**Background**

Moulding shops with small injection moulding machines still have people reaching in for the parts. The integrators who automate these cells want a bolted-down six-axis industrial robot arm. It reaches between the open mould halves, takes the moulding, swings round and sets it down, shift after shift. Our control cabinet exists (220 V, 2.8 kVA, with servo drives, 24 V and the stop circuit). The arm is new.

**Goals**

- Payload 5 kg including the gripper, with its centre up to 60 mm off the tool face.
- Reach 940 mm from the upright axis to the tool face.
- Repeatability ±0.05 mm.
- Swing at least 150° each way. The three main axes reach 200°/s, the three wrist axes 300°/s.
- Four switched air functions for the gripper, one of them vacuum, and a signal socket for it.
- The arm stays up when power fails.
- The main axes are stopped mechanically at the ends of their travel, at full drive torque.

**Constraints**

- 400 arms a year. Parts for one arm, without cabinet, at most 6,000 euros.
- Mass 53 kg.
- The base with its sockets stands within 400 by 300 mm. The stand has four M12 threads on 270 by 220 mm and two 8 mm dowels.
- The last 300 mm of the arm pass through a gap of 180 mm.
- Tool face to ISO 9409-1-31.5-4-M5.
- The cabinet's two cables end in size 10B plugs. Air comes in a 6 mm tube at 6 bar.
- IP40 on the arm, IP54 at the wrist.
- We are a medium-sized machine builder with turning, milling, grinding, sheet metal, welding and painting. Foundries, forges, moulders, extruders, gear cutters, stampers and hardeners supply us.

**Design reasoning**

**What 5 kg at full stretch asks**

The shoulder axis (J2) stands 70 mm in front of the upright axis (J1). The upper arm is 390 mm long. The wrist axis (J5) lies 394 mm along and 117.5 mm above the elbow axis (J3), so 411 mm from it, and the tool face is 122 mm further. Stretched out, that is 70 + 390 + 411 + 122 = 993 mm.

The payload alone, 60 mm off the face, loads J2 with 5 × 9.81 × 0.983 = 48 N m. The links bring this to an estimated 156 N m, which is the load that sizes the shoulder.

**Where the motors sit**

Could the J3 motor sit at the shoulder and drive the elbow by a belt? The 400 W motor weighs 1.5 kg, so moving it saves 1.5 × 9.81 × 0.39 = 6 N m, about 4% of J2's load. That does not pay for a long, springy belt. The motors of J2 and J3 therefore lie on their own axes.

J5 is different. A motor on its axis would start at the reducer's back, 61 mm from the middle, and reach 164 mm. With 81 mm on the other side the forearm would be 245 mm wide, and the gap is 180 mm. So the motor lies across the forearm, 138 mm behind J5, and drives it by a 6 mm belt. Over its covers the forearm is 162 mm wide.

A motor on the J1 axis would push the harness outside, where 340° of swing round a barrel of 119 mm radius drags 0.7 m of slack. The J1 reducer is therefore hollow, with its motor beside the centre inside the base.

**Six drives, axis by axis**

All motors run to 5000 rpm and have a 24 V brake. A quarter to a third of the torque is taken as lost in the gearing.

- J1 mostly accelerates. 750 W, 2.39 N m and 81.6 to 1 give 150 N m rated, 440 peak. The stretched arm has roughly 13 kg m² about J1, so the peak reaches 237°/s in about 0.12 s. The cycloidal reducer's main bearings carry 980 N m, against about 180 N m of static overturning.
- J2 needs 156 N m. A size 25 strain wave unit gives 82. Size 32 gives 178 at 100 to 1, and the 1000 W motor has torque to spare, so the reducer sets the limit. Speed is 267°/s.
- J3 holds 29 N m of payload and about as much of elbow, forearm and wrist. Size 25 at 80 to 1 gives 70 N m, at 370°/s.
- J4 holds at most about 10 N m, with the hand bent sideways. A hollow size 20 unit and a 25 to 40 tooth belt make 80 to 1 and 17 N m, at 337°/s.
- J5 holds 5 × 9.81 × 0.182 = 8.9 N m at the brief's 60 mm, and about 1.3 N m of its own wrist. It gives 11 N m, at 600°/s.
- J6 gives 5.4 N m, which holds the payload 110 mm off the axis, at 588°/s.

**Backlash before J1's reducer**

The only spur gears outside the reducers are those between the J1 motor and its reducer. Their 0.06 mm of backlash at 43.5 mm radius shrinks by 36.57 and grows with the reach: 0.06 / 43.5 / 36.57 × 993 = 0.04 mm at the tool. Placed after the reducer, the same gears would give 1.4 mm. The gear case's spigot sets their centre distance, so it is finished to js7.

**Hollow links at 400 a year**

Base, turret, upper arm, elbow housing and fork are hollow rooms with machined seats. Milled from solid, the turret would start as a block of about 45 kg, which the 6,000 euros rule out. Pressure die casting needs dear tools and cannot form these undercut rooms without lost cores. All five are cored sand castings in A356, ordered in the T6 temper, mostly with 1.2° of draft and 3 mm of stock on the machined faces.

The upper arm stands beside the shoulder, 92 mm from the line of the load. The 23.1 kg beyond it twist it with 23.1 × 9.81 × 0.092 = 21 N m. An open-backed channel with 6 mm walls would be over a hundred times softer in twist than a closed box, so it is a box, cored through two holes that are capped afterwards.

Neck, output housing and front cap are round and turned from 6061. The wrist body is milled from 90 mm square bar. The tool flange is C45, because a lip seal runs on it.

The covers are moulded in ABS. Both sides of the forearm take the same one, so one tool serves two covers.

**Stops meant to bend before the castings break**

J1, J2 and J3 each have a 12 mm pin of 42CrMo4 in a polyurethane sleeve, which meets cast lugs just past the ends of travel. J2 is worst: 430 N m at 98 mm is 4.4 kN. In the middle of the contact this bends the pin to about 340 MPa, at its tip to 620 MPa. With the weight of the stretched arm, another 156 N m, it is 460 and 850 MPa. The quenched and tempered bar yields at about 750 MPa. In a crash at speed the pin may bend, and is then screwed out.

**Wires and air past the joints**

The arm's harness rises through a 31 mm liner in J1 and twists over 520 mm. It leaves the turret through a collar, loops past J2 to a saddle halfway up the arm, and loops past J3 into the elbow. Rubber grips it at both collars, and a steel tongue outside each takes the pull. The turret's tongue also carries the loop over the J1 buffer.

The forearm has a harness of its own on four plug pairs. It twists over 262 mm through the 16 mm bore of J4 and winds on a drum at J5, so it can be changed alone.

**Valves on the elbow**

Valves on the floor would send every gripper line through J1. On the elbow, one 6 mm hose feeds an island of four valves: three outlets and one vacuum ejector. Their box is folded from 1.5 mm aluminium with open corner seams, which saves welding and dressing. Sealant fills its upper corners from inside after painting, as the folds leave openings of over 2 mm there. The steel plate under the valves closes the box from below. A plate only as long as its fixings need would leave 24.5 mm open at the back. This one stops 0.5 mm short of the walls, which still lets the ejector's air out. The box holds only 24 V and air.

**Building and reaching it again**

The arm is built from the base outward. J1's gears and motor go in through the foot. The J2 and J3 drives are finished on the bench and slide in as units. Fork and wrist come off together by six screws. The encoder batteries come out with the base's side plate, and a small plate on the elbow gives a finger access to the J4 belt.

**Check against the brief**

- Payload: not yet shown. J2 works at 88% of its rating. J5 needs 8.9 + 1.3 = 10.2 N m and gets 10.7 if a third is lost, so that loss has to be measured; a smaller motor pulley would add torque. At 11 N m J5 carries 5 kg up to 75 mm off the face, with nothing left beyond that.
- Reach: met, 993 mm for 940.
- Repeatability: to be tested.
- Swing and speeds: met. ±170° for 150°; the slowest main axis does 237°/s for 200, the slowest wrist axis 337°/s for 300.
- Gripper services: met, by three outlets, an ejector and a six-pole socket.
- Holding without power: met on paper. J2's brake holds 3.2 × 100 = 320 N m against 156, J3's 1.5 × 80 = 120 against about 58, J4's 0.35 × 80 = 28 against 10, J5's 0.35 × 50 = 17.5 against 10.2. The brakes of J4 and J5 act through belts, so a broken belt lets that axis drop. The manual must still have the hand propped before anyone reaches under it, and both belts checked every year and changed at the first crack or worn tooth.
- Mechanical stops: to be tested. At the collar the pins bear peak torque alone. With the stretched arm's weight added at the tip, J2's yields in its skin at 850 MPa. A round bar folds only at 1.7 times its yield load, by the same sum 1.7 × 750 = 1275 MPa, so there the pin only takes a slight set. These sums leave out the preloaded M12 thread below, 9.9 mm at its core, and the ½ × 13 × 4.14² = 111 J that J1 brings at full speed. Pin, lugs and the threads in the castings are unproven, and must be worked out for both before release. J4 to J6 have only the controller's limits.
- Cost: not costed. All parts have yet to be priced against the 6,000 euros. Sand castings, the shared cover tool and the unwelded valve box serve it.
- Volume: the processes suit 400 a year; the machine hours aren't worked out.
- Life: not shown. Reducers, belts and harnesses need a sum for the buyer's shifts.
- Mass: missed. The links add up to an estimated 57 kg and the wire adds 1 kg, against 53 kg. Motors and reducers alone weigh 25 kg, so I see no cheap way to save 5. Will the buyer take 58 kg?
- Base: met, 347 by 269 mm with sockets and grease nipple, for 400 by 300. Its four holes on 270 by 220 mm fit the stand's threads. The brief doesn't place the dowels, so the buyer must confirm their two holes.
- Gap: met, 162 mm for 180.
- Tool face, plugs and air: met, with four M5 on 31.5 mm, two 10B sockets and a 6 mm union.
- Supply: to be tested. The motors' ratings add up to 2.45 kW, close to 2.8 kVA once losses count.
- IP40: to be tested. A 1 mm wire must stay out. The valve plate's floor is 218 mm wide between walls 222 − 2 × 1.5 = 219 mm apart, which leaves 0.5 mm on each side. The forearm gasket has only a 1 mm land at its nose.
- IP54 at the wrist: to be tested.

One more trade-off: changing the J1 motor means lifting the robot off its stand.

The buyer's answers on the mass and the dowel holes, and the sums for the stops, still hold up the release of the model below.

design.py (build123d, millimetres) builds the pieces and their assembly, and ends with product, the parts list, where each made piece names the folder of its shop programs. Its other words: bodies: what moves as one, the first standing still; joins: how the copies of a body hold; joints: a tree, each at 0 in the pose drawn; couples: gears, screws, belts and cables; order: each copy with the way it comes from, and how far; show: about six seconds of the product at work; stands: false if it is held, hung or bolted down; mounted: what a wall, door or bench holds; yearly: how many are made in a year; spec: the ratings, loads, sizes and flows of such a product; drives: what moves each axis; tools: tool points with their payload; unit: two parts of one bought reducer or screw; harnesses: wires and cables with their ends, holds and runs, cut to length; tolerances: datums, sizes and fits that matter, by piece. Part 1 of 5:

FILE: design.py
"""It reaches toward -x; its near side is -y."""

import math
from functools import cache
from itertools import pairwise
from typing import NamedTuple

from build123d import *


class Holes(NamedTuple):
    """Like holes in a face. A thread or a reamed hole is `depth` long; `head` and `sunk` give a counterbore."""
    face: Plane
    at: list
    d: float
    depth: float
    kind: str = "drilled"
    through: bool = True
    head: float = 0
    sunk: float = 0


class Bore(NamedTuple):
    """A round recess under the origin of a face. One that fits is H7 and has a lead-in."""
    face: Plane
    d: float
    depth: float
    fit: bool = False


class Mark(NamedTuple):
    """A zero slot, from the origin of a face outward along its x."""
    face: Plane
    depth: float = 8
    length: float = 12


class Motor(NamedTuple):
    """An AC servo motor; stator, brake and length are measured back from its flange."""
    name: str
    frame: float
    pilot: float
    circle: float
    screw: int
    flange: float
    stator: float
    brake: float
    length: float
    shaft: float
    shaft_length: float
    key: float
    key_length: float
    end_screw: int
    seal: tuple
    grams: tuple


class Reducer(NamedTuple):
    """A strain wave unit; z = 0 is the back of its flange, and the output face lies at z = height."""
    name: str
    spline: float
    flange: float
    thick: float
    circle: float
    screws: int
    screw: int
    pilot: float
    depth: float
    body: float
    height: float
    output: float
    out_circle: float
    out_screws: int
    out_screw: int
    shaft: float
    grams: tuple


class Belt(NamedTuple):
    """A belt stage of 3 mm pitch, by its numbers of teeth."""
    driven: int
    driver: int
    teeth: int
    width: float
    centres: float


def top(z, x=0, y=0):
    return Plane((x, y, z), (1, 0, 0), (0, 0, 1))


def under(z, x=0, y=0):
    return Plane((x, y, z), (1, 0, 0), (0, 0, -1))


def near(y, x=0, z=0):
    return Plane((x, y, z), (1, 0, 0), (0, -1, 0))


def far(y, x=0, z=0):
    return Plane((x, y, z), (1, 0, 0), (0, 1, 0))


def front(x, y=0, z=0):
    return Plane((x, y, z), (0, -1, 0), (-1, 0, 0))


def rear(x, y=0, z=0):
    return Plane((x, y, z), (0, 1, 0), (1, 0, 0))


def spoke(face, r, degrees):
    """The face, moved out along a radius, with its x pointing outward."""
    return Plane(face.location * Rot(0, 0, degrees) * Pos(r, 0))


def polar(r, degrees):
    return r * math.cos(math.radians(degrees)), r * math.sin(math.radians(degrees))


def circle_of(d, count, start=0):
    return [polar(d / 2, start + 360 * k / count) for k in range(count)]


def corners(w, h, x=0, y=0):
    return [(x + i * w / 2, y + j * h / 2) for i in (-1, 1) for j in (-1, 1)]


# Axes and pose
J2_X, J2_Z = -70, 415.5
ARM = 390
J4_OFFSET = 117.5
FOREARM = 394
TOOL = 122
LEAN, DIP, ROLL = 35, 35, -3  # upper arm back from upright, forearm below level, forearm turned about itself

# Shop standards
PITCH = {3: 0.5, 4: 0.7, 5: 0.8, 6: 1.0, 8: 1.25, 12: 1.75}
CLEAR = {3: 3.4, 4: 4.5, 5: 5.5, 6: 6.6, 8: 9, 12: 13.5}
CAP_HEAD = {3: (5.5, 2.5), 4: (7, 3), 5: (8.5, 4), 6: (10, 5), 8: (13, 6)}  # ISO 4762: head, key
BUTTON_HEAD = {3: (5.7, 2), 4: (7.6, 2.5), 5: (9.5, 3)}  # ISO 7380: head, key
LEAD_IN = 0.5
EDGE_BREAK, BRUSHED_EDGE = 0.4, 0.25  # round the machined faces that a hand meets, and along the cut edges of the valve box
PLAY = 0.04  # off a spigot that centres
PILOT_PLAY, SHAFT_PLAY = 0.02, 0.01  # off the h7 pilots and the h6 shafts of motors and reducers
RUN_OUT = 0.03  # between the fits of a turned piece
DRAFT = 1.2
STOCK, GRIND_STOCK = 3, 0.4  # on the machined faces of castings
PRINT = 30  # length of core prints
CORD, CORD_SEAT, CORD_ROOM = 2, 1.6, 2.7  # O-rings in a face: cord, depth and width of the recess
MARK_W, MARK_IN = 3, 5  # zero slots: at an axis's zero a 3 mm key drops into those of both links, which share one floor
STOP_PIN, STOP_COLLAR = (12, 27, 16), (24, 3)
BUFFER, STOP_RUN_OUT = (27, 25), 3  # the polyurethane sleeve on a stop pin; the plain root of the pin's stud
HAND_CAP, SMALL_CAP = (80, 8), (47, 6.5)  # end caps in hand holes and core holes

# Motors, reducers and belts
MOTOR_1000 = Motor("AC servo motor 1000 W 220 V, 3.18 N m, peak 9.5 N m, 5000 rpm, with oil seal, 24 V brake 3.2 N m and 17-bit absolute encoder",
                   80, 70, 90, 5, 8, 92, 122, 149, 19, 35, 6, 25, 5, (35, 7), (1990, 760, 550, 100, 7))
MOTOR_750 = Motor("AC servo motor 750 W 220 V, 2.39 N m, peak 7.2 N m, 5000 rpm, with oil seal, 24 V brake 3.2 N m and 17-bit absolute encoder",
                  80, 70, 90, 5, 8, 78, 108, 135, 19, 35, 6, 25, 5, (35, 7), (1600, 650, 550, 100, 7))
MOTOR_400 = Motor("AC servo motor 400 W 220 V, 1.27 N m, peak 3.8 N m, 5000 rpm, with oil seal, 24 V brake 1.5 N m and 17-bit absolute encoder",
                  60, 50, 70, 4, 8, 68, 95, 120, 14, 30, 5, 20, 4, (24, 6), (800, 320, 300, 80, 3))
MOTOR_100 = Motor("AC servo motor 100 W 220 V, 0.32 N m, peak 0.95 N m, 5000 rpm, with oil seal, 24 V brake 0.35 N m and 17-bit absolute encoder",
                  40, 30, 46, 4, 5, 56, 82, 103, 8, 25, 3, 14, 3, (16, 5), (330, 100, 170, 40, 1))
J2_UNIT = Reducer("strain wave reducer, high-torque unit 32, 100 to 1, 178 N m, with crossed roller bearing",
                  82, 142, 11, 132, 12, 5, 116, 14, 122, 32, 113, 100, 16, 5, 0, (1800, 850, 90, 360))
J3_UNIT = Reducer("strain wave reducer, high-torque unit 25, 80 to 1, 82 N m, with crossed roller bearing",
                  64, 110, 9, 102, 12, 4, 90, 12, 94, 30, 86, 77, 16, 4, 0, (870, 400, 55, 175))
J4_UNIT = Reducer("strain wave reducer, hollow unit 20, 50 to 1, 25 N m, bore 21, with crossed roller bearing",
                  51, 95, 8, 84, 12, 3, 74, 25.5, 74, 20, 62, 46, 8, 4, 26, (900, 230, 50, 200))
J5_UNIT = Reducer("strain wave reducer, input shaft unit 17, 50 to 1, 16 N m, with crossed roller bearing",
                  43, 77, 6, 70, 8, 3, 50, 1, 62, 29, 38, 29, 8, 4, 8, (440, 100, 30, 90))
J6_UNIT = Reducer("strain wave reducer, unit 14, 50 to 1, 5.4 N m, with crossed roller bearing",
                  36, 73, 6, 66, 8, 3, 42, 4, 59, 26, 54, 47, 8, 3, 0, (300, 130, 20, 50))
OUTPUT_PROUD, PILOT_DEPTH = 3, 2  # an output stands out of its case, and into its link
MARK_R = {u: u.flange / 2 - 1 for u in (J2_UNIT, J3_UNIT, J4_UNIT)}  # these zero slots run right through the skirt round the reducer's flange
OUTPUT_DOWEL = {J2_UNIT: (6, polar(38, 216)), J3_UNIT: (4, polar(29, 90)), J4_UNIT: (4, polar(23, 22.5)), J5_UNIT: (3, polar(14.5, 22.5)), J6_UNIT: (3, polar(23.5, 202.5))}
DOWEL_SEAT, PULL_DOWEL = {3: 5, 4: 6, 6: 8}, (6, 20, 3)  # half a dowel's length, by its diameter; that of J2 with its thread
DOWEL_PLAY, DOWEL_PLACE = 0.03, 0.05  # off a dowel's diamond head, which only clocks a link that its pilot centres; position tolerance of its hole
DOWEL_GRIP = {3: 2.99, 4: 3.98, 6: 5.98}  # the reamer for a link's hole that grips an m6 shank, by the dowel's diameter
BACK_LAND = 2  # between a reducer's centring bore and its O-ring groove
CAM_END, J5_INPUT_END = 3, -17  # the end wall of a wave generator; the end of the J5 input shaft
MOTOR_PILOT_L = 3
MOTOR_SEAT = MOTOR_PILOT_L + CORD_SEAT  # a motor's O-ring lies at the bottom of its centring bore, under the end of the pilot
J4_BELT = Belt(40, 25, 58, 9, 37.57)
J5_BELT = Belt(36, 36, 128, 6, 138)
BELT_PITCH, BELT_BACK, BELT_LAND, BELT_TOOTH = 3, 0.8, 0.38, 1.15  # HTD 3M
PULLEY_HUB, PULLEY_FLANGE, PULLEY_ROOM = 6, 1, 1.3
POWER_PLUG = {80: ("Mini-Fit 2x3", 14, 9.8, 9), 60: ("Mini-Fit 2x3", 14, 9.8, 9), 40: ("Micro-Fit 2x3", 10.2, 7.2, 6)}  # name and socket, by the motor's frame
ENCODER_PLUG = ("JST PHD 2x5", 12, 5.2, 4.5)
SOCKET_WALL = 1.3

# Base
BASE_D, BASE_H = 238, 253
WALL, BARREL_WALL = 9, 7
FOOT_FRONT, FOOT_HALF, FOOT_H = -135, 132, 22
BOX_END, BOX_HALF, BOX_H = 181, 88, 210
BOX_SLOPE, BOX_BLEND, FOOT_BLEND = (38, 30), 6, 6
PANEL_X, PANEL_Z, PANEL = 183, 101, (164, 118, 4)
PANEL_WINDOW = (132, 100)
DOOR_X, DOOR_Y, DOOR_Z, DOOR = 129.5, -89, 102, (76, 122, 1.5)
DOOR_WINDOW = (60, 92)
BUFFER_X, BUFFER_LUG = 135, (30, 16, 64)  # length, height and width of the lug
BASE_MARK = Mark(spoke(top(BASE_H), BASE_D / 2 - MARK_IN, -90))
J1_SEAT, LEDGE = 212, 16
FOOT_HOLES = Holes(top(FOOT_H), corners(270, 220, 28), CLEAR[12], FOOT_H, head=26, sunk=4.5)
FOOT_SPOT_MOUTHS = [Bore(top(FOOT_H - abs(y) * math.tan(math.radians(DRAFT)), x, y), FOOT_HOLES.head, LEAD_IN) for x, y in FOOT_HOLES.at]  # where the spot faces cut the drafted top; broken by hand, as no chamfer mill reaches past the barrel
FOOT_BOLT_HOLES = Holes(top(FOOT_H - FOOT_HOLES.sunk), FOOT_HOLES.at, FOOT_HOLES.d, FOOT_H - FOOT_HOLES.sunk)  # countersunk in the spot faces
FOOT_PIN_HOLES = Holes(under(0), [(x, y - math.copysign(25, y)) for x, y in FOOT_HOLES.at[::3]], 8, 10, "reamed", False)  # for the stand's dowels
FLOOR_PLATE, FLOOR_RECESS = (248, 1.5), Bore(under(0), 250, 4.5)
BASE_FLOOR_HOLES = Holes(under(FLOOR_RECESS.depth), circle_of(237, 6, 30), 4, 9, "tapped", False)
BASE_EARTH_HOLE = Holes(spoke(under(13), 104, 60), [(0, 0)], 4, 9, "tapped", False)
BASE_EARTH_SEAT = Bore(BASE_EARTH_HOLE.face.offset(9), 22, 9)

# J1 drive
RV_NAME = "cycloidal reducer, hollow unit 27C, 36.57 to 1, 265 N m, with angular contact main bearings for 980 N m and output oil seal"
RV_RATIO = 36.57
RV_FLANGE, RV_THICK, RV_BODY, RV_DEPTH, RV_HEIGHT = 181, 20, 150, 17, 45
RV_OUTPUT, RV_INSIDE, RV_SHAFT, RV_BORE, RV_SHAFT_END, RV_BOLT_SEAT = 130, 125, 60, 43, -27, -7
RV_CASE_TOP, RV_SEAL = RV_HEIGHT - 7, (RV_INSIDE, 140, 10)  # the unit's radial shaft seal lies flush in the top of its case
RV_CASE_AT, RV_OUTPUT_AT, RV_GEAR_AT = circle_of(166, 12, 15), circle_of(96, 8, 22.5), circle_of(52, 6)
MODULE, PINION_TEETH, GEAR_TEETH, BACKLASH = 1.5, 26, 58, 0.03  # off the teeth of each gear
GEAR_Z, GEAR_WIDTH, PINION_HUB, PINION_WIDTH = 173, 14, (34, 10), 15
PINION_L = PINION_HUB[1] + PINION_WIDTH
J1_MOTOR_X = -MODULE * (PINION_TEETH + GEAR_TEETH) / 2
CASE_Z, CASE_D, CASE_FLATS, CASE_SPIGOT, CASE_FLOOR = 150, 152, 144, 6, 16
CASE_RIM = (RV_BODY - 1, 3.5)  # only this rim rises to the reducer; the rest keeps clear of the cored ledge
CASE_H = J1_SEAT - RV_DEPTH - CASE_Z
PINION_END = GEAR_Z + GEAR_WIDTH - CASE_Z - MOTOR_750.shaft_length  # the end wall of the pinion's bore, which a screw draws onto the motor's shaft
PINION_ROOM = Bore(under(MOTOR_SEAT, J1_MOTOR_X), 46, 33.5)
CASE_AT = [polar(70, a) for a in (-128, -63, -21, 21, 63, 128)]
J1_SEAL = (40, 52, 7)
J1_TUBE = (40, 35, 109, 60, 3)  # outside, bore, length under the flange, flange and its thickness
J1_TUBE_AT = circle_of(51, 3)
J1_TUBE_NOSE = (36.8, 20)  # the lead-in for the lip seal, DIN 3760: least diameter and angle
J1_LINER, LINER_SEAT = (34.6, 31, 114, 43, 4), (J1_TUBE[1] + 0.08, 10)  # as the tube; diameter and length of its press fit
RV_DOWEL, RV_PORT, RV_PORT_D = (6, (57, 0)), (0, 58), 5  # on top of the carrier: the dowel, and the grease port over the discs
RV_PORT_Z = RV_THICK + 4  # the port opens between the discs and the seal
GREASE_Z, GREASE_PIPE, GREASE_BUSH = 170, (10, 55), (9.6, 14, 6, 18, 1.5)  # grease goes in under the gears, rises through the reducer, and leaves at the turret's rim
CASE_HOLES = Holes(under(0), CASE_AT, CLEAR[5], CASE_H)
CASE_MOTOR_HOLES = Holes(under(0, J1_MOTOR_X), circle_of(MOTOR_750.circle, 4, 45), 5, 10, "tapped", False)
CASE_GREASE_HOLE = Holes(far(CASE_FLATS / 2, 0, GREASE_Z - CASE_Z), [(0, 0)], 6, 17, "tapped")
BASE_GREASE_HOLE = Holes(far(BASE_D / 2, 0, GREASE_Z), [(0, 0)], GREASE_BUSH[1], BARREL_WALL + 1)
SEALING_RING = (10, 6.2, 1)
CASE_TOP_BORES = [Bore(top(CASE_H + CASE_SPIGOT), 112, CASE_H + CASE_SPIGOT - CASE_FLOOR), Bore(top(CASE_FLOOR), J1_SEAL[1], J1_SEAL[2], True)]
CASE_UNDER_BORES = [Bore(under(0), RV_BORE, CASE_FLOOR - J1_SEAL[2] + 1), Bore(under(0, J1_MOTOR_X), MOTOR_750.pilot, MOTOR_SEAT, True),
                    PINION_ROOM, Bore(PINION_ROOM.face.offset(-PINION_ROOM.depth), 18, 5)]
GEAR_HOLES = Holes(under(0), RV_GEAR_AT, CLEAR[4], GEAR_WIDTH - PILOT_DEPTH)
PINION_SET_HOLE = Holes(rear(PINION_HUB[0] / 2, 0, PINION_HUB[1] / 2), [(0, 0)], 4, 6, "tapped")
PINION_END_HOLE = Holes(top(PINION_L), [(0, 0)], CLEAR[MOTOR_750.end_screw], PINION_END)
KEYWAY_RUN_OUT = Bore(top(PINION_L, 10), 8, PINION_END + 1)
J1_TUBE_HOLES = Holes(top(J1_TUBE[4]), J1_TUBE_AT, CLEAR[3], J1_TUBE[4])
BASE_BORES = [Bore(top(J1_SEAT + STOCK + 1), RV_FLANGE + 5, STOCK + 1), Bore(top(J1_SEAT), RV_BODY, LEDGE + 1, True)]
BASE_RV_HOLES = Holes(top(J1_SEAT), RV_CASE_AT, 8, LEDGE, "tapped")
BASE_STOP_HOLE = Holes(top(BASE_H, BUFFER_X), [(0, 0)], STOP_PIN[0], STOP_PIN[2] + 1, "tapped", head=STOP_PIN[0] + 0.5, sunk=STOP_RUN_OUT)
BASE_PANEL_HOLES = Holes(rear(PANEL_X, 0, PANEL_Z), corners(146, 102) + [(-73, 0), (73, 0)], 5, 14, "tapped")
BASE_DOOR_HOLES = Holes(near(DOOR_Y, DOOR_X, DOOR_Z), corners(65, 110), 4, 10, "tapped")

# Connector plate and battery board
SOCKET_Y, SOCKET_FLANGE, SOCKET_BODY, SOCKET_CUT = 41, (43, 93, 4), (43, 73, 25), (35, 60)  # size 10B bulkhead housing
SOCKET_AT = corners(32, 83)
CONTACTS, INSERT_BACK = [(4.6 * (k % 6 - 2.5), 7 * (k // 6 - 3)) for k in range(42)], 8
INLET_Z = 38
BULKHEAD = (12, 15, 13, 20)  # thread, hexagon, length outside and inside
PANEL_SOCKET_HOLES = Holes(top(PANEL[2]), [(x + s * SOCKET_Y, y) for s in (-1, 1) for x, y in SOCKET_AT], 4, PANEL[2], "tapped")
BRACKET, BRACKET_Z = (88, 36, 22, 4), -45.5  # reach, leg, width, thickness
BRACKET_AT, BRACKET_PAD = [(0, 15), (0, 26)], (25, 15, 1)
BRACKET_HOLES = Holes(rear(0), BRACKET_AT, 4, BRACKET[3], "tapped")
EARTH_HOLE, EARTH_RING = Holes(top(BRACKET[3]), [(-22, 0)], 4, BRACKET[3], "tapped"), 0.8
LOCK_WASHER, EARTH_BOSS = (8, 4.3, 0.5), 12
STUD_AT, STUD = corners(48, 38, 0, -5), (4.2, 8)
BATTERY_BOARD, VALVE_BOARD, BOARD_T, BOARD_HOLE, BOARD_CORNER = (56, 88), (76, 46), 1.6, 3.2, 4
BATTERY_PLUG_AT, CELL_AT = (0, -36), [(-10, -14), (10, -14)]
CELL_PEG_HOLES = Holes(top(BOARD_T), [(x + u, y + v) for x, y in CELL_AT for u, v in ((-6, 2.75), (6, 49.25))], 2.65, BOARD_T)
IO_NETS = ["+24V", "Y1", "Y2", "Y3", "Y4", "Y5", "Y6", "X1", "X2", "0V"]
VALVE_NETS, TOOL_NETS = ["+24VF", *IO_NETS[1:5]], ["+24VF", *IO_NETS[5:]]

# Turret: its origin lies on the J1 axis, in its underside
TURRET_Z = BASE_H + 1
SHOULDER_Z = J2_Z - TURRET_Z
TURRET_HALF, TURRET_RIM, TURRET_BACK, BARREL_D = 60, 23, 52, 154
BACK_SLOPE, BACK_CROWN, TURRET_EDGE = 50, 3, 14
FLARE_Z = 55  # where the front wall starts to lean out toward the barrel
TURRET_BLEND = [(-1, 26), (7, 7), (20, -1)]  # height over the rim, and flare
JOINT_Y = 62  # seats of the J2 and J3 reducers and motor covers
TURRET_FLOOR, TURRET_THROAT, TURRET_HATCH = 17, 66, 128
J1_LUG = (142, 5, 21, 8, 17)  # reach, from z, to z, half width, radius of its roots
FRONT_LUG, REAR_LUG = (-177, 127), (29, 163)  # the outer upper corners of the J2 stops
TURRET_SEAT_T = 20
COLLAR_D, COLLAR_H, COLLAR_SPIGOT, COLLAR_AT = 50, 9, (32, 6), [polar(20, a) for a in (217, 323)]
SLEEVE_D = 22.5  # the loose cloth sleeve lies tight on the bundle
SLEEVE_GRIP, GROMMET_GRIP = 1.5, 0.3  # rubber on the bundle, and a side in its seat
COLLAR_BUSH = (SLEEVE_D - SLEEVE_GRIP, 28, 31.5, 2)  # bore, seat, lips and their thickness. The plugs pass the collar before this grommet closes round the sleeve
SUPPORT_W, SUPPORT_T, TIE_NOTCH = 18, 2, (2, 9)  # at each collar the bundle is tied to a steel tongue, under the sleeve's cuff
TURRET_SUPPORT, ELBOW_SUPPORT = (56, 13, 12), (9, 0, 0)  # reach to the tie, slope and sweep. That of the turret carries the loop out over the J1 buffer
TURRET_COLLAR = near(-TURRET_HALF + 1, 7, 67)
J2_COVER, J3_COVER = (BARREL_D - 2, 60), (122, 28)  # diameter and depth
TURRET_UNDER_BORE = Bore(under(0), RV_OUTPUT, J1_SEAT + RV_HEIGHT - TURRET_Z, True)
TURRET_RV_HOLES = Holes(under(TURRET_UNDER_BORE.depth), RV_OUTPUT_AT, 8, TURRET_FLOOR - TURRET_UNDER_BORE.depth + 1, "tapped")
TURRET_J2_BORE = Bore(near(-JOINT_Y, J2_X, SHOULDER_Z), J2_UNIT.pilot, TURRET_SEAT_T + 2, True)
TURRET_J2_HOLES = Holes(TURRET_J2_BORE.face, circle_of(J2_UNIT.circle, J2_UNIT.screws, 15), 5, 15, "tapped", False)
TURRET_COVER_HOLES = Holes(far(JOINT_Y, J2_X, SHOULDER_Z), circle_of(J2_COVER[0] - 11, 4, 45), 4, 9, "tapped", False)
TURRET_EARTH_HOLE = Holes(far(JOINT_Y, J2_X, SHOULDER_Z - TURRET_HATCH / 2 - 3), [(0, 0)], 4, 9, "tapped", False)
TURRET_HAND_HOLE = Bore(far(TURRET_HALF, 20, 83), HAND_CAP[0], WALL + 1)  # opposite the collar, to lead the harness
TURRET_DOWEL_HOLE = Holes(TURRET_RV_HOLES.face, [RV_DOWEL[1]], RV_DOWEL[0], DOWEL_SEAT[RV_DOWEL[0]] + 1, "reamed", False)
TURRET_PORT_HOLE = Holes(under(TURRET_UNDER_BORE.depth, *RV_PORT), [(0, 0)], RV_PORT_D, 15, through=False)
OUTLET_SEAT = Bore(far(BASE_D / 2, 0, 15), 12, 7.5)  # sinks the screw's head, which passes the J1 buffer
OUTLET_WAY = Holes(OUTLET_SEAT.face.offset(-OUTLET_SEAT.depth), [(0, 0)], RV_PORT_D, 53, through=False)
OUTLET_HOLE = Holes(OUTLET_WAY.face, [(0, 0)], 6, 11, "tapped", False)
TURRET_MARKS = [Mark(spoke(under(0), BASE_D / 2 - MARK_IN, 90)), Mark(spoke(TURRET_J2_BORE.face, MARK_R[J2_UNIT], 180))]

# Motor adapters of J2 and J3: thickness, and the screws into the reducer's back
ADAPTER = {J2_UNIT: (16, 4, circle_of(102, 4, 25)), J3_UNIT: (14, 3, circle_of(80, 4, 28))}
ADAPTER_SPIGOT = 3.5
TURRET_POST, TURRET_POST_HOLE = (4, 8, 55, 7), Holes(under(0, *polar(51, 65)), [(0, 0)], 4, 9, "tapped", False)
TURRET_CLIP = (18, 18)  # bundle and reach of the clip on that post, high over the J1 axis

# Upper arm: its origin lies on J2, and it runs along z
ARM_BACK, ARM_FACE, RING_SEAT = -64, -120, -104
HUB_D, ARM_W = 158, 122
ARM_WALL, ARM_RIB, CELL_CORNER = 6, 10, 6  # a closed box of two cells, with a rib under the strap
CELL_END = {J2_UNIT: 79, J3_UNIT: 63}  # each cell ends on this radius round its hub, so that the hub's wall is even
ARM_CORE_HOLES = [Bore(far(ARM_BACK, 0, z), SMALL_CAP[0], ARM_WALL + 1) for z in (155, 245)]
GROOVE = (43, 20, 13)  # width at the face and the floor, depth
RING = {J2_UNIT: (116, 56), J3_UNIT: (92, 40)}
RECESS = {J2_UNIT: 132, J3_UNIT: 102}
RING_T = 4
STRAP_Z, STRAP, STRAP_AT, SADDLE_AT = 200, (108, 15, 4), [(-46, 0), (46, 0)], [(-17.5, 0), (17.5, 0)]
SADDLE, SADDLE_D = (45, 12, 1), 24
SADDLE_LINER = (SADDLE_D + 0.4, SLEEVE_D - SLEEVE_GRIP, 20)
ARM_HUBS = {J2_UNIT: 0, J3_UNIT: ARM}
ARM_STRAP_HOLES = Holes(near(ARM_FACE, 0, STRAP_Z), STRAP_AT, 4, 9, "tapped", False)
ARM_EARTH_HOLE = Holes(near(ARM_FACE + GROOVE[2] - 2, 0, STRAP_Z), [(0, 0)], 4, 9, "tapped", False)  # under the strap
ARM_EARTH_SEAT = Bore(ARM_EARTH_HOLE.face.offset(STOCK), EARTH_BOSS + 4, STOCK)
ARM_STOP_HOLES = [BASE_STOP_HOLE._replace(face=spoke(far(ARM_BACK, 0, z), r, a), through=False) for z, r, a in ((0, 98, -93), (ARM, 87, 75.5))]  # J2 and J3
ARM_MARKS = [Mark(spoke(far(ARM_BACK), MARK_R[J2_UNIT], 180)), Mark(spoke(far(ARM_BACK, 0, ARM), MARK_R[J3_UNIT], 0))]

# Elbow housing: its origin lies on J3, and J4 runs along -x
ELBOW_R, ELBOW_HALF, ELBOW_TOP, ELBOW_REAR = 66, 59, 176, 71
ELBOW_STEP, J3_LEDGE = (44, 54), (81, 46)  # the rear wall steps out to a ledge under the cover, the rear stop of J3: its reach and underside
J3_LUG = (92, -20.5, -9, 1)  # the front stop: reach, underside, top of the tip and top of the root
ELBOW_WALL, ELBOW_HATCH, ELBOW_WINDOW = 8, 98, 99
NOSE_D, NOSE_X, NOSE_BLEND = 104, -78, 5
REAR_COVER = (116, 29)
REAR_SEAT_Z = J4_OFFSET - REAR_COVER[0] / 2 - 0.5
ELBOW_COLLAR = near(-ELBOW_HALF + 1, 11, 121)
RISER_AT, RISER_D = (-8, 18), 30  # the cable way into the valve box
RISER_BUSH, RISER_HOSE_WAY = (4, RISER_D, 6, 33, 2.5), (-9.5, 6.2)
ELBOW_J3_BORE = Bore(near(-JOINT_Y), J3_UNIT.pilot, 18, True)
ELBOW_J3_HOLES = Holes(ELBOW_J3_BORE.face, circle_of(J3_UNIT.circle, J3_UNIT.screws, 15), 4, 12, "tapped", False)
ELBOW_COVER_HOLES = Holes(far(JOINT_Y), circle_of(J3_COVER[0] - 11, 4, 45), 4, 9, "tapped", False)
ELBOW_EARTH_HOLE = Holes(far(JOINT_Y, ELBOW_HATCH / 2 + 3), [(0, 0)], 4, 9, "tapped", False)
ELBOW_SCREEN_HOLE = ELBOW_EARTH_HOLE._replace(face=far(JOINT_Y, 0, ELBOW_HATCH / 2 + 3))  # for the screens of the motor cables
ELBOW_J4_BORE = Bore(front(NOSE_X, 0, J4_OFFSET), J4_UNIT.pilot, 22, True)
ELBOW_J4_HOLES = Holes(ELBOW_J4_BORE.face, circle_of(J4_UNIT.circle, J4_UNIT.screws, 15), 3, 9, "tapped", False)
ELBOW_REAR_HOLES = Holes(rear(ELBOW_REAR, 0, J4_OFFSET), corners(103, 103), 4, 9, "tapped", False)
ELBOW_TOP_HOLES = Holes(top(ELBOW_TOP), corners(44, 82, -22), 5, 10, "tapped")
ELBOW_RISER = Bore(top(ELBOW_TOP, *RISER_AT), RISER_D, 11)
ELBOW_BELT_HOLE, BELT_PLATE = Bore(far(ELBOW_HALF, -28, 110), 47, ELBOW_WALL + 1), (56, 76, 1.5)  # faces the span of the J4 belt
ELBOW_BELT_PLATE_HOLES = Holes(ELBOW_BELT_HOLE.face, circle_of(62, 2, 90), 4, ELBOW_WALL, "tapped")
ELBOW_SEATS = [ELBOW_J3_BORE.face, ELBOW_COVER_HOLES.face, ELBOW_J4_BORE.face, ELBOW_TOP_HOLES.face]
ELBOW_MARKS = [Mark(spoke(ELBOW_J3_BORE.face, MARK_R[J3_UNIT], 0)), Mark(spoke(ELBOW_J4_BORE.face, MARK_R[J4_UNIT], -90))]

# J4 belt stage, in the reducer's coordinates
J4_MOTOR_ANGLE = 225
J4_BORE, J4_INPUT, J4_INPUT_END, J4_INPUT_AT = 21, 34, -31.5, circle_of(27.5, 6)
J4_POST = (4, 7, 25, 7)  # thread, hexagon, length, stud
J4_POST_AT = [polar(31.5, J4_MOTOR_ANGLE + a) for a in (-75, 75, 180)]
MOTOR_PLATE_T, TENSION = 4, 2
J4_PLATE_Z = -J4_UNIT.depth - J4_POST[2] - MOTOR_PLATE_T
J4_MOTOR_AT = polar(J4_BELT.centres, J4_MOTOR_ANGLE)
SMALL_MOTOR_AT = circle_of(MOTOR_100.circle, 2, 135)
J4_PLATE_D, J4_PLATE_BORE, J4_BRACKET_Y = 80, 25, 7
J4_PLATE_HOLES = Holes(top(MOTOR_PLATE_T, *J4_MOTOR_AT), SMALL_MOTOR_AT, 4, MOTOR_PLATE_T, "tapped")
J4_TUBE = (19.5, 16, 80, 37, 3)
J4_TUBE_HOLES = Holes(top(J4_TUBE[4]), circle_of(29, 2), CLEAR[3], J4_TUBE[4])

# Valve box and its plate: their origin lies over J3, on top of the elbow housing
BOX_FRONT, BOX_REAR, VALVE_BOX_HALF, VALVE_BOX_H, BOX_T = -78, 121, 111, 114.5, 1.5
ROOF_CHAMFER, CORNER_CHAMFER = 18, 9
SEAM = 0.3  # the corners have open seams and bend reliefs in place of dressed welds; sealant fills the upper ones after painting
LIP_FRONT, LIP_REAR, TAB_Y, PLATE_T, TAB_H, LIP_H = -63, 95, -110, 3, 45, 26
PLATE_GAP = 0.5  # round the plate's floor, which closes the box from below, and beside its folds
AIR_TAB, SOCKET_TAB, PORT_Z = (25.5, 29), (75, 33), 29  # middle and width of each tab
TOOL_SOCKET, TOOL_SOCKET_AT = (29, 20), corners(23, 23)  # flange and barrel
OUTLET_Y, OUTLET_Z, VACUUM_Z, EJECTOR_Z = (-48, 0, 48), 32, 62, (79, 95)
LIP_X, LIP_Z = (-45, 16, 77), 17
BOX_POST, BOX_POST_AT = (4, 7, 110, 5), [(-48, -70), (84, -62)]
CLINCH_NUT = (5.4, 0.9, 7.9, 2)  # M4: shank, its length, body, its height
ISLAND, ISLAND_X, ISLAND_AT = (60, 100, 40), 45, corners(18, 90)
VALVE_PORT_X, PORT, ISLAND_FOOT = 56, (11, 8), 6
VALVE_BOARD_XY, VALVE_BOARD_AT = (-18, 77), corners(66, 36)
VALVE, VALVE_Y, SUPPLY_Z = (50, 15, 24), (-32, -16, 0, 16, 32), 55  # four valves and the supply block
EJECTOR, EJECTOR_PORT_Z = (24, 20, 52), 70
PLATE_POST_HOLES = Holes(top(PLATE_T), BOX_POST_AT, CLINCH_NUT[0], PLATE_T)
PLATE_ISLAND_HOLES = Holes(top(PLATE_T, ISLAND_X), ISLAND_AT, 3, PLATE_T, "tapped")
ELBOW_RELIEF_HOLES = Holes(top(ELBOW_TOP, ISLAND_X), ISLAND_AT, 4.2, 3, through=False)
PLATE_LIP_HOLES = Holes(far(VALVE_BOX_HALF - BOX_T, 0, LIP_Z), [(x, 0) for x in LIP_X], CLINCH_NUT[0], PLATE_T)
PLATE_SOCKET_HOLES = Holes(near(TAB_Y, SOCKET_TAB[0], PORT_Z), TOOL_SOCKET_AT, 3, PLATE_T, "tapped")

# Neck: z runs forward from the nose of the elbow housing
NECK_L, NECK_D, NECK_STEP, NECK_GAP = 90, 86, (36, 51), 1
NECK_WEB, NECK_BORE, NECK_SPIGOT = 28, 55, 60
NECK_AT, NECK_DOWEL = [polar(35, side + a) for side in (0, 180) for a in (-45, 0, 45)], (4, (0, 36))
NECK_OUTPUT_HOLES = Holes(under(J4_UNIT.height), circle_of(J4_UNIT.out_circle, J4_UNIT.out_screws), CLEAR[4], NECK_WEB - J4_UNIT.height)
NECK_SKIRT = J4_UNIT.height - PILOT_DEPTH
NECK_FORK_HOLES = Holes(top(NECK_L), NECK_AT, 5, 15, "tapped", False)
NECK_DOWEL_HOLE = Holes(top(NECK_L), [NECK_DOWEL[1]], DOWEL_GRIP[NECK_DOWEL[0]], DOWEL_SEAT[NECK_DOWEL[0]], "reamed", False)
NECK_MARK = Mark(spoke(under(NECK_GAP), MARK_R[J4_UNIT], 90))
NECK_TUBE_HOLES = Holes(under(J4_UNIT.height), J4_TUBE_HOLES.at, 3, NECK_WEB - J4_UNIT.height, "tapped")

# Fork: its origin lies where J4 and J5 cross
FORK_L = FOREARM + NOSE_X - NECK_L
FORK_H, CROTCH = 92, 95
FORK_HALF, CHEEK_Y, FORK_WALL, FORK_WEB, PLATE_SEAT, J5_SEAT = 61, 47, 6, -44, -52, -54
FORK_ROOM = (CROTCH + 9, FORK_L - 17)
COVER_L, COVER_DEPTH, COVER_WALL, COVER_SEAT = FORK_L - 2, 19, 2.5, 3
GASKET_T, GASKET_GAP, GASKET_W = 1.5, 1, 6.5  # closed-cell foam, squeezed by a third
COVER_CORNER, HEAD_ROOM = COVER_WALL / 2, 0.7  # radius of the covers' inside corners; room round a screw's head, which the root of its seat takes up
COVER_FOOT = 5.5  # each screw clamps a foot that sets the gasket's gap
J5_RECESS, NOSE_LAND = J5_UNIT.flange + 0.5, 1  # the gasket seals on a land between the reducer's recess and the foot at the nose
COVER_AT = [(-(J5_RECESS + COVER_FOOT) / 2 - NOSE_LAND, 0)] + [(x, s * 42) for x in (79, COVER_L - 4) for s in (-1, 1)]
J5_PLATE, J5_PLATE_AT = (62, 66), corners(44, 54)
BEARING = (55, 72, 9)  # 6811
BEARING_Y, FORK_END_WALL = 50, 16
WRIST_BUNDLE_D, CLIP_W, CLIP_REACH, CLIP_T = (9, 6.5), 9, 11, 1
FORK_POST, FORK_POST_X, CHEEK_CLIP_AT = (4, 7, 40, 7), 192, (97, -19)
FORK_SEATS = [near(-FORK_HALF), far(FORK_HALF), rear(FORK_L)]
FORK_NEAR_BORES = [Bore(near(-FORK_HALF), J5_RECESS, FORK_HALF + J5_SEAT), Bore(near(J5_SEAT), J5_UNIT.body, 8, True)]
FORK_FAR_BORES = [Bore(far(FORK_HALF), BEARING[1], FORK_HALF - BEARING_Y + 0.5, True), Bore(far(BEARING_Y - 0.5), BEARING[1] - 4, 4)]
FORK_J5_HOLES = Holes(near(J5_SEAT), circle_of(J5_UNIT.circle, J5_UNIT.screws, 22.5), 3, -J5_SEAT - CHEEK_Y, "tapped")
FORK_PLATE_HOLES = Holes(near(PLATE_SEAT, J5_BELT.centres), J5_PLATE_AT, 4, FORK_WEB - PLATE_SEAT, "tapped")
FORK_POST_HOLE = Holes(near(PLATE_SEAT - 2, FORK_POST_X, -CLIP_REACH), [(0, 0)], 4, FORK_WEB - PLATE_SEAT + 2, "tapped")
FORK_COVER_HOLES = [Holes(face, COVER_AT, 3, 7, "tapped", False) for face in (near(-FORK_HALF), far(FORK_HALF))]
FORK_CLIP_HOLE = Holes(far(FORK_HALF, *CHEEK_CLIP_AT), [(0, 0)], 4, 8, "tapped", False)
FORK_EARTH_HOLE = Holes(far(FORK_HALF, FORK_L - 13.5, 22), [(0, 0)], 4, 8.5, "tapped", False)
FORK_NECK_BORE = Bore(rear(FORK_L), NECK_SPIGOT, FORK_END_WALL + 4, True)
FORK_NECK_HOLES = Holes(rear(FORK_L), NECK_AT, CLEAR[5], FORK_END_WALL)
FORK_SCREW_SEAT = Bore(rear(FORK_L - FORK_END_WALL), 79.5, 10)  # the neck screws' heads lie in the motor room, behind the cable cover
FORK_DOWEL_HOLE = NECK_DOWEL_HOLE._replace(face=rear(FORK_L), d=NECK_DOWEL[0], depth=NECK_DOWEL_HOLE.depth + 1)
FORK_CAP_BORE = Bore(front(CROTCH - 1), HAND_CAP[0], 20)
FORK_MARK_Z, FORK_MARK_Y, FORK_MARK_SAW = 41.5, (CHEEK_Y - 12, CHEEK_Y + 4), 16  # floor, sweep and cutter of a zero slot that runs out short of the gasket's face
FORK_PLATE_POCKET = (J5_PLATE[0] + 2 * TENSION + 2, J5_PLATE[1] + 4, 6.5)

# Wrist: its origin lies where J5 and J6 cross, and the tool points along -z
WRIST, WRIST_TOP, WRIST_CHAMFER, LID_T, LID_EDGE = 90, 49, 5, 6, 4
WRIST_TAPER = (106, 8)  # the lower corners run in toward the output housing: least diameter, and height
WRIST_ROOM, WRIST_ROOM_Y, WRIST_FLOOR, WRIST_PILOT = (79, 62, 10.5), 6, -37, 67
LID_RECESS, LID_GASKET_W = (85, 79, 12), 5
J5_OUTPUT_Y = J5_SEAT - J5_UNIT.thick + J5_UNIT.height
TRUNNION_PILOT, TRUNNION_BORE, TRUNNION_FLANGE, TRUNNION_AT = 39, 28, 60, circle_of(47, 4, 45)
TRUNNION_FLOAT = 0.2  # the bearing sets the trunnion in line with the reducer before its screws are tightened
TRUNNION_SEAT = (BEARING[0] + 0.02, BEARING_Y + BEARING[2] - WRIST / 2)  # ground to m5, and its length
TRUNNION_L, TRUNNION_SPIGOT = FORK_HALF - WRIST / 2, 4
DRUM, DRUM_GAP, DRUM_TIE = (38, 15), (135, 24), 60  # the drum for the J6 leads; direction and width of its gap; direction of their tie
HOUSING_AT = corners(70, 34)
WRIST_NEAR_BORES = [Bore(near(-WRIST / 2), J5_UNIT.body + 2, WRIST / 2 + J5_OUTPUT_Y - PILOT_DEPTH), Bore(near(J5_OUTPUT_Y - PILOT_DEPTH), J5_UNIT.output, PILOT_DEPTH, True)]
WRIST_OUTPUT_HOLES = Holes(near(J5_OUTPUT_Y), circle_of(J5_UNIT.out_circle, J5_UNIT.out_screws), CLEAR[4], WRIST_ROOM_Y - WRIST_ROOM[1] / 2 - J5_OUTPUT_Y)
WRIST_FAR_BORE = Bore(far(WRIST / 2), TRUNNION_PILOT, 9, True)
WRIST_TRUNNION_HOLES = Holes(far(WRIST / 2), TRUNNION_AT, 3, 8, "tapped")
WRIST_UNDER_BORE = Bore(under(-WRIST / 2), WRIST_PILOT, WRIST_FLOOR + WRIST / 2, True)
WRIST_HOUSING_HOLES = Holes(under(-WRIST / 2), HOUSING_AT, CLEAR[4], WRIST_FLOOR + WRIST / 2)
WRIST_LID_HOLES = Holes(top(WRIST_TOP), corners(42, 84), 3, 7, "tapped", False)
LID_SCALLOPS = [Bore(top(LID_T, x, y + math.copysign(1.5, y)), 10, 3.5) for x, y in WRIST_LID_HOLES.at]
LID_HOLES = Holes(top(LID_T), WRIST_LID_HOLES.at, CLEAR[3], LID_T)
TRUNNION_HOLES = Holes(top(TRUNNION_L), TRUNNION_AT, CLEAR[3], TRUNNION_L, head=6, sunk=3.2)
DRUM_TIE_HOLE = Holes(Plane(Rot(0, 0, DRUM_TIE) * rear(DRUM[0] / 2, 0, TRUNNION_L + 3).location), [(0, 0)], 4, 6)
WRIST_MARK = Mark(spoke(far(WRIST / 2), WRIST / 2 - MARK_IN, 180), 12)

# Output housing, cap and flange: z runs from J5 toward the tool
# Flange sealant closes the spigots of neck, output housing and cap
HOUSING_END, CAP_END = 104.5, 117.5
J6_MOTOR_Z, J6_SEAT, HOUSING_BORE, HOUSING_MOUTH = 58, 79, 74, 58
J6_SEAL, J6_SEAL_Z = (60, 70, 7), CAP_END - 3  # and the shoulder behind it
FLANGE_NOSE, SEAL_MOUTH = (56, 30), (1.5, 20)  # lead-ins to DIN 3760: least diameter and angle on the shaft, length and angle in the seat
FLANGE_Z = J6_SEAT + J6_UNIT.height
FLANGE_SPIGOT, FLANGE_RECESS, FLANGE_CIRCLE, FLANGE_PILOT = 40, 20, 31.5, 40  # ISO 9409-1-31.5-4-M5
FLANGE_SHOULDER = TOOL - 4  # the whole spigot stands clear of the cap
FLANGE_BACK, RECESS_FLOOR, SPIGOT_ROOT = FLANGE_Z - 1.8, TOOL - 6, 0.8
HOUSING_TOP_HOLES = Holes(under(WRIST / 2), HOUSING_AT, 4, 9.5, "tapped", False)
HOUSING_MOTOR_HOLES = Holes(under(J6_MOTOR_Z), [(x, -y) for x, y in SMALL_MOTOR_AT], 4, 9, "tapped", False)
HOUSING_J6_HOLES = Holes(top(J6_SEAT), circle_of(J6_UNIT.circle, J6_UNIT.screws, 22.5), 3, 7, "tapped", False)
HOUSING_CAP_HOLES = Holes(top(HOUSING_END), circle_of(81, 4), 3, 7, "tapped", False)
CAP_HOLES = Holes(top(CAP_END), HOUSING_CAP_HOLES.at, CLEAR[3], CAP_END - HOUSING_END, head=6, sunk=3)
FLANGE_HOLES = Holes(top(FLANGE_SHOULDER), circle_of(J6_UNIT.out_circle, J6_UNIT.out_screws), CLEAR[3], FLANGE_SHOULDER - FLANGE_Z, head=6, sunk=4)
FLANGE_TOOL_HOLES = Holes(top(TOOL), circle_of(FLANGE_CIRCLE, 4, 45), 5, 8, "tapped", False)
FLANGE_PIN_HOLE = Holes(top(TOOL), circle_of(FLANGE_CIRCLE, 1), 5, 6, "reamed", False)
FLANGE_DOWEL, FLANGE_DOWEL_AT = OUTPUT_DOWEL[J6_UNIT]
FLANGE_DRIFT_HOLE = Holes(FLANGE_HOLES.face, [FLANGE_DOWEL_AT], FLANGE_DOWEL - 0.2, FLANGE_HOLES.depth, "reamed")  # too narrow for the dowel to work out
FLANGE_DOWEL_HOLE = Holes(under(FLANGE_Z), [(x, -y) for x, y in FLANGE_DRIFT_HOLE.at], FLANGE_DOWEL, DOWEL_SEAT[FLANGE_DOWEL] + 1)
J6_MARK_Z = CAP_END - 2  # the floor of two slots that open toward each other

FLANGE_MARK, CAP_MARK = (Mark(spoke(top(z), r, 22.5), z - J6_MARK_Z) for z, r in ((FLANGE_SHOULDER, 21), (CAP_END, 28)))


# Features that many pieces share

UP = (Align.CENTER, Align.CENTER, Align.MIN)


def outline(points):
    """A closed sketch. A third number rounds that corner, or chamfers it if it is negative."""
    with BuildSketch() as sketch:
        with BuildLine():
            Polyline([p[:2] for p in points], close=True)
        make_face()
        for x, y, size in (p for p in points if len(p) > 2):
            corner = sketch.vertices().sort_by_distance((x, y, 0))[0]
            fillet(corner, size) if size > 0 else chamfer(corner, -size)
    face = sketch.face()
    return face if face.normal_at().Z > 0 else -face


def oblong(x0, x1, y0, y1, r=0):
    return outline([(x, y, r) if r else (x, y) for x, y in ((x0, y0), (x1, y0), (x1, y1), (x0, y1))])


def panel(w, h, r=0):
    return oblong(-w / 2, w / 2, -h / 2, h / 2, r)


def disc(d):
    return Face(Wire.make_circle(d / 2))


def hexagon(across):
    return outline(circle_of(across / math.cos(math.radians(30)), 6))


def prism(face, shape, height, draft=0, mode=Mode.ADD):
    """The shape, drawn on a face and raised from it; a negative height sinks it."""
    placed = face * shape
    return extrude(placed if height > 0 else -placed, abs(height), taper=draft, mode=mode)


def turned(profile, face=Plane.XY, mode=Mode.ADD):
    """A profile of (radius, z), revolved about the normal of a face."""
    return revolve(face.location * (Plane.XZ * outline(profile)), Axis(face.origin, face.z_dir), mode=mode)


def tube(outside, bore, z0, z1, face=Plane.XY, mode=Mode.ADD):
    return turned([(bore / 2, z0), (outside / 2, z0), (outside / 2, z1), (bore / 2, z1)], face, mode)


def drafted(shape, half, edge=0, draft=DRAFT):
    """A side view, drawn both ways from the parting at y = 0."""
    with BuildPart() as body:
        prism(Plane.XZ, shape, half, draft)
        if edge:
            fillet(body.faces().sort_by(Axis.Y)[0].edges(), edge)
        mirror(about=Plane.XZ)
    return body.part


def core_hole(holes):
    """Diameter and depth of the drilling."""
    if holes.kind == "tapped":
        return round(holes.d - PITCH[holes.d] + 0.01, 1), holes.depth + (0 if holes.through else 3 * PITCH[holes.d])
    if holes.kind == "reamed":
        return round(holes.d - 0.2, 1), holes.depth + 1
    return holes.d, holes.depth


def drill(*patterns):
    for holes in patterns:
        d, depth = core_hole(holes)
        profile = [(0, 0), (holes.head / 2, 0), (holes.head / 2, -holes.sunk), (holes.d / 2, -holes.sunk)] if holes.head else [(0, 0), (holes.d / 2, 0)]
        profile += [(holes.d / 2, -holes.depth)]
        profile += [(0, -holes.depth)] if holes.through else [(d / 2, -holes.depth), (d / 2, -depth), (0, -depth - d / 2 * math.tan(math.radians(20)))]
        with BuildPart(mode=Mode.PRIVATE) as hole:
            turned(list(dict.fromkeys(profile)))
        with Locations(*spots(holes)):
            add(hole.part, mode=Mode.SUBTRACT)


def bore(*bores):
    for b in bores:
        r = b.d / 2
        mouth = [(r + LEAD_IN, 0), (r, -LEAD_IN)] if b.fit else [(r, 0)]
        turned([(0, 0), *mouth, (r, -b.depth), (0, -b.depth)], b.face, Mode.SUBTRACT)


def skim(face, shape):
    """Takes the casting's stock off a face."""
    prism(face, shape, 4 * STOCK, mode=Mode.SUBTRACT)


def border(part, face):
    """The outline of the part's machined face."""
    return max((f for f in part.faces().filter_by(face) if abs(face.to_local_coords(f.center()).Z) < 0.01), key=lambda f: f.area).outer_wire()


def break_edges(piece, *faces):
    chamfer(list(dict.fromkeys(edge for face in faces for edge in border(piece, face).edges())), EDGE_BREAK)


def in_arcs(wire):
    """A flat outline of a casting, with each free curve as one line or arc."""
    def plain(e):
        a, m, b = (Vector((e @ u).X, (e @ u).Y) for u in (0, 0.5, 1))
        if e.is_closed:
            return Pos((a + m) / 2) * Edge.make_circle((a - m).length / 2)
        return Edge.make_line(a, b) if ((a + b) / 2 - m).length < 0.05 else Edge.make_three_point_arc(a, m, b)

    return Wire.combine([plain(e) for e in wire.edges()], 0.01)[0]


def break_cast_edges(casting, *faces):
    """Where machined faces run out into the casting's draft and radii, a 45 degree cutter follows their outline."""
    reach = 3 * EDGE_BREAK
    for face in faces:
        with BuildSketch(mode=Mode.PRIVATE) as foot:
            add(Face(in_arcs(face.to_local_coords(border(casting, face))).offset_2d(reach - EDGE_BREAK, Kind.INTERSECTION)))
        with BuildPart(mode=Mode.PRIVATE) as chips:
            prism(face.offset(-reach), foot.face(), reach)
            prism(face.offset(-reach), foot.face(), reach, 45, Mode.SUBTRACT)
        add(chips.part, mode=Mode.SUBTRACT)


def zero_slots(*marks):
    for mark in marks:
        with BuildSketch(mark.face, mode=Mode.PRIVATE) as slot:
            SlotOverall(mark.length, MARK_W, align=(Align.MIN, Align.CENTER))
        extrude(slot.sketch, -mark.depth, mode=Mode.SUBTRACT)


def dowel_seat(u, face, wall=0):
    """The hole for a reducer's dowel in the face that lies on its output; blind, unless it runs through a wall."""
    d, (x, y) = OUTPUT_DOWEL[u]
    return Holes(face, [(x, -y)], DOWEL_GRIP[d], wall or DOWEL_SEAT[d] + 1, "reamed", bool(wall))


def stop_lug(points, half):
    """A lug on the upper arm's side of the parting."""
    prism(Plane.XZ, outline(points), half - 0.5, DRAFT)
    prism(Plane.XZ, outline(points), -4, 5)


def spots(holes, lift=0):
    return [holes.face.location * Pos(x, y, lift) for x, y in holes.at]


def collar_seat(face):
    """Spot face, bore and threads for a cable collar."""
    return [Bore(face.offset(STOCK), COLLAR_D + 1, STOCK), Bore(face, COLLAR_SPIGOT[0], 11)], Holes(face, COLLAR_AT, 4, 10, "tapped")


def earth_boss(holes):
    """Leaves a boss in the rim of a motor hatch, as a notch in the core."""
    r = EARTH_BOSS / 2
    turned([(0, -16), (r - 0.5, -16, 2), (r + 1, PRINT), (0, PRINT)], holes.face, Mode.SUBTRACT)


# Base

def panel_pad(x0, x1, inset=0):
    """The pad for the connector plate, or the core print that stands on it."""
    half = PANEL[1] / 2 + 2 - inset
    return drafted(oblong(x0, x1, PANEL_Z - half, PANEL_Z + half), PANEL[0] / 2 - inset)


@cache
def base_skin():
    r = BASE_D / 2
    with BuildPart() as skin:
        turned([(0, 1), (r, 1), (r, BASE_H + STOCK), (0, BASE_H + 3 * STOCK)], Plane.XY.rotated((0, 0, 180)))
        add(drafted(outline([(0, 8), (BOX_END, 8), (BOX_END, BOX_H - BOX_SLOPE[1], 8), (BOX_END - BOX_SLOPE[0], BOX_H, 8), (0, BOX_H)]), BOX_HALF, 4))
        fillet(skin.faces().sort_by(SortBy.AREA)[-1].inner_wires()[0].edges(), BOX_BLEND)
        add(drafted(oblong(FOOT_FRONT, BOX_END + 1, -2 * STOCK, FOOT_H, 3), FOOT_HALF, 2))
        turned([(r - 2, 14), (r + 12, 14), (r + 12, FOOT_H - 3), (r - 0.2, FOOT_H - 2, FOOT_BLEND), (r - 0.2, FOOT_H + 8), (r - 2, FOOT_H + 8)])
        prism(rear(0), mirrored([(BOX_HALF + 8, 14), (BOX_HALF + 8, FOOT_H - 3), (BOX_HALF - 0.2, FOOT_H - 2, FOOT_BLEND), (BOX_HALF - 0.2, FOOT_H + 8)]), BOX_END - FOOT_BLEND)
        with BuildPart() as pads:  # their edges are cast broken
            add(panel_pad(BOX_END - 6, PANEL_X + STOCK))
            split(bisect_by=rear(PANEL_X + GRIND_STOCK), keep=Keep.BOTTOM)
            prism(near(-BOX_HALF + 1, DOOR_X, DOOR_Z), panel(DOOR[0] + 1, DOOR[1] + 1, 5), 1 - BOX_HALF - DOOR_Y + GRIND_STOCK, 3)
            chamfer([edge for holes in (BASE_PANEL_HOLES, BASE_DOOR_HOLES) for edge in border(pads, holes.face.offset(GRIND_STOCK)).edges()], EDGE_BREAK + GRIND_STOCK)
        add(drafted(oblong(r - 8, BUFFER_X + BUFFER_LUG[0] / 2, BASE_H - BUFFER_LUG[1], BASE_H + STOCK, 3), BUFFER_LUG[2] / 2, 2))
    return skin.part


@cache
def base_core():
    r, room, throat, ledge = BASE_D / 2 - WALL, BASE_D / 2 - BARREL_WALL, RV_BODY / 2 - STOCK, J1_SEAT - LEDGE
    with BuildPart() as core:
        turned([(0, -PRINT - 8), (room, -PRINT), (room, ledge, 4), (throat, ledge), (throat, J1_SEAT + STOCK), (r, J1_SEAT + STOCK, 5), (r, BASE_H + PRINT), (0, BASE_H + PRINT + 8)])
        turned([(0, BASE_H + STOCK), (BASE_D / 2, BASE_H + STOCK), (BASE_D / 2, BASE_H + PRINT), (0, BASE_H + PRINT + 9)])
        end = BOX_END - WALL - 1
        add(drafted(outline([(40, FOOT_H - 8), (end, FOOT_H - 8, 8), (end, BOX_H - BOX_SLOPE[1] - 4, 8), (end - 21, ledge - 4, 8), (40, ledge - 4)]), BOX_HALF - WALL + 1, 4))
        add(drafted(oblong(end - 10, PANEL_X + PRINT, PANEL_Z - PANEL_WINDOW[1] / 2, PANEL_Z + PANEL_WINDOW[1] / 2), PANEL_WINDOW[0] / 2, 4))
        add(split(panel_pad(BOX_END, PANEL_X + PRINT + 2, EDGE_BREAK + GRIND_STOCK + 0.1), rear(PANEL_X + GRIND_STOCK), mode=Mode.PRIVATE))
        prism(near(-BOX_HALF + WALL + 5, DOOR_X, DOOR_Z), panel(DOOR_WINDOW[0] + 1, DOOR_WINDOW[1] + 1, 5), PRINT + 10, DRAFT)
        prism(BASE_EARTH_HOLE.face.offset(STOCK), oblong(-EARTH_BOSS / 2, 16, -EARTH_BOSS / 2, EARTH_BOSS / 2, 5), -18, mode=Mode.SUBTRACT)
    return core.part


@cache
def faced_base():
    with BuildPart() as base:
        add(base_skin())
        add(base_core(), mode=Mode.SUBTRACT)
        skim(under(0), panel(400, 300))
        skim(top(BASE_H), panel(400, 300))
        skim(rear(PANEL_X, 0, PANEL_Z), panel(200, 150))
        skim(near(DOOR_Y, DOOR_X, DOOR_Z), panel(DOOR[0] + 4, DOOR[1] + 4))
    return base.part


def make_base():
    with BuildPart() as base:
        add(faced_base())
        break_edges(base, under(0), top(BASE_H))
        bore(*BASE_BORES, FLOOR_RECESS, BASE_EARTH_SEAT)
        drill(FOOT_HOLES, FOOT_PIN_HOLES, BASE_FLOOR_HOLES, BASE_EARTH_HOLE, BASE_RV_HOLES, BASE_STOP_HOLE, BASE_PANEL_HOLES, BASE_DOOR_HOLES, BASE_GREASE_HOLE)
        for mouth in FOOT_SPOT_MOUTHS + [Bore(Plane(spot), FOOT_BOLT_HOLES.d, LEAD_IN) for spot in spots(FOOT_BOLT_HOLES)]:
            turned([(0, -LEAD_IN), (mouth.d / 2, -LEAD_IN), (mouth.d / 2 + 2 * LEAD_IN, LEAD_IN), (0, LEAD_IN)], mouth.face, Mode.SUBTRACT)
        zero_slots(BASE_MARK)
    return base.part


# Turret

def turret_body(inset, floor):
    """The sloping body between foot and barrel, or the room in it."""
    r, rise = BASE_D / 2 - 1.5 - inset, SHOULDER_Z + 40
    back = lambda z: BASE_D / 2 - inset / math.sin(math.radians(BACK_SLOPE)) - (z - TURRET_BACK) / math.tan(math.radians(BACK_SLOPE))
    with BuildPart() as body:
        side = outline([(-170, floor - 10), (back(floor - 10), floor - 10), (back(rise), rise), (-170, rise)])
        prism(Plane.XZ, side, TURRET_HALF - inset, BACK_CROWN)
        turned([(0, floor), (r, floor), (r, FLARE_Z, 60), (r + 42, rise + 1), (0, rise + 1)], Plane.XY.rotated((0, 0, 90)), Mode.INTERSECT)
        fillet([e for e in body.edges() if floor + 1 < e.center().Z < rise - 5 and (e.center().Y < 1 + inset - TURRET_HALF or e.center().Y < -1 < e.center().X)], TURRET_EDGE - inset)
        mirror(about=Plane.XZ)
        prism(top(SHOULDER_Z - 20), oblong(-BASE_D, J2_X, -BASE_D, BASE_D), BASE_D, mode=Mode.SUBTRACT)
    return body.part


def turret_section(half, corner):
    """The round of the foot between two flats."""
    with BuildSketch() as section:
        add(Rot(0, 0, 90) * disc(BASE_D - 6))
        Rectangle(BASE_D, 2 * half, mode=Mode.INTERSECT)
        fillet(section.vertices(), corner)
    return section.face()


@cache
def turret_skin():
    r = BASE_D / 2
    with BuildPart() as skin:
        turned([(0, -3 * STOCK), (r, -STOCK), (r, TURRET_RIM, 1.2), (TURRET_HALF - 10, TURRET_RIM + 5), (0, TURRET_RIM + 5)])
        add(turret_body(0, 2))
        loft([top(TURRET_RIM + z) * turret_section(TURRET_HALF + flare, TURRET_EDGE + flare + 2) for z, flare in TURRET_BLEND])
        with Locations((J2_X, 0, SHOULDER_Z)):
            add(drafted(disc(BARREL_D + 2), JOINT_Y + STOCK))
        reach, low, high, half, root = J1_LUG
        with BuildPart():
            add(drafted(oblong(-reach, 8 - r, low, high, 2), half + root))
            for side in (-1, 1):
                prism(Plane.XY, oblong(-reach - 2 * root, 3 - r, side * half, side * (half + 3 * root), root), TURRET_RIM, mode=Mode.SUBTRACT)
        prism(TURRET_COLLAR, disc(COLLAR_D + 0.6), STOCK, 5)
        (fx, fz), (bx, bz) = FRONT_LUG, REAR_LUG
        for lug in ([(fx - 1, fz + 1, 2), (fx + 5, fz - 18, 16), (fx + 61, fz - 20), (fx + 61, fz + 1)], [(bx + 1, bz + 1, 3), (bx - 40, bz + 1), (bx - 40, bz - 24), (bx + 3, bz - 24)]):
            stop_lug(lug, TURRET_HALF)
    return skin.part
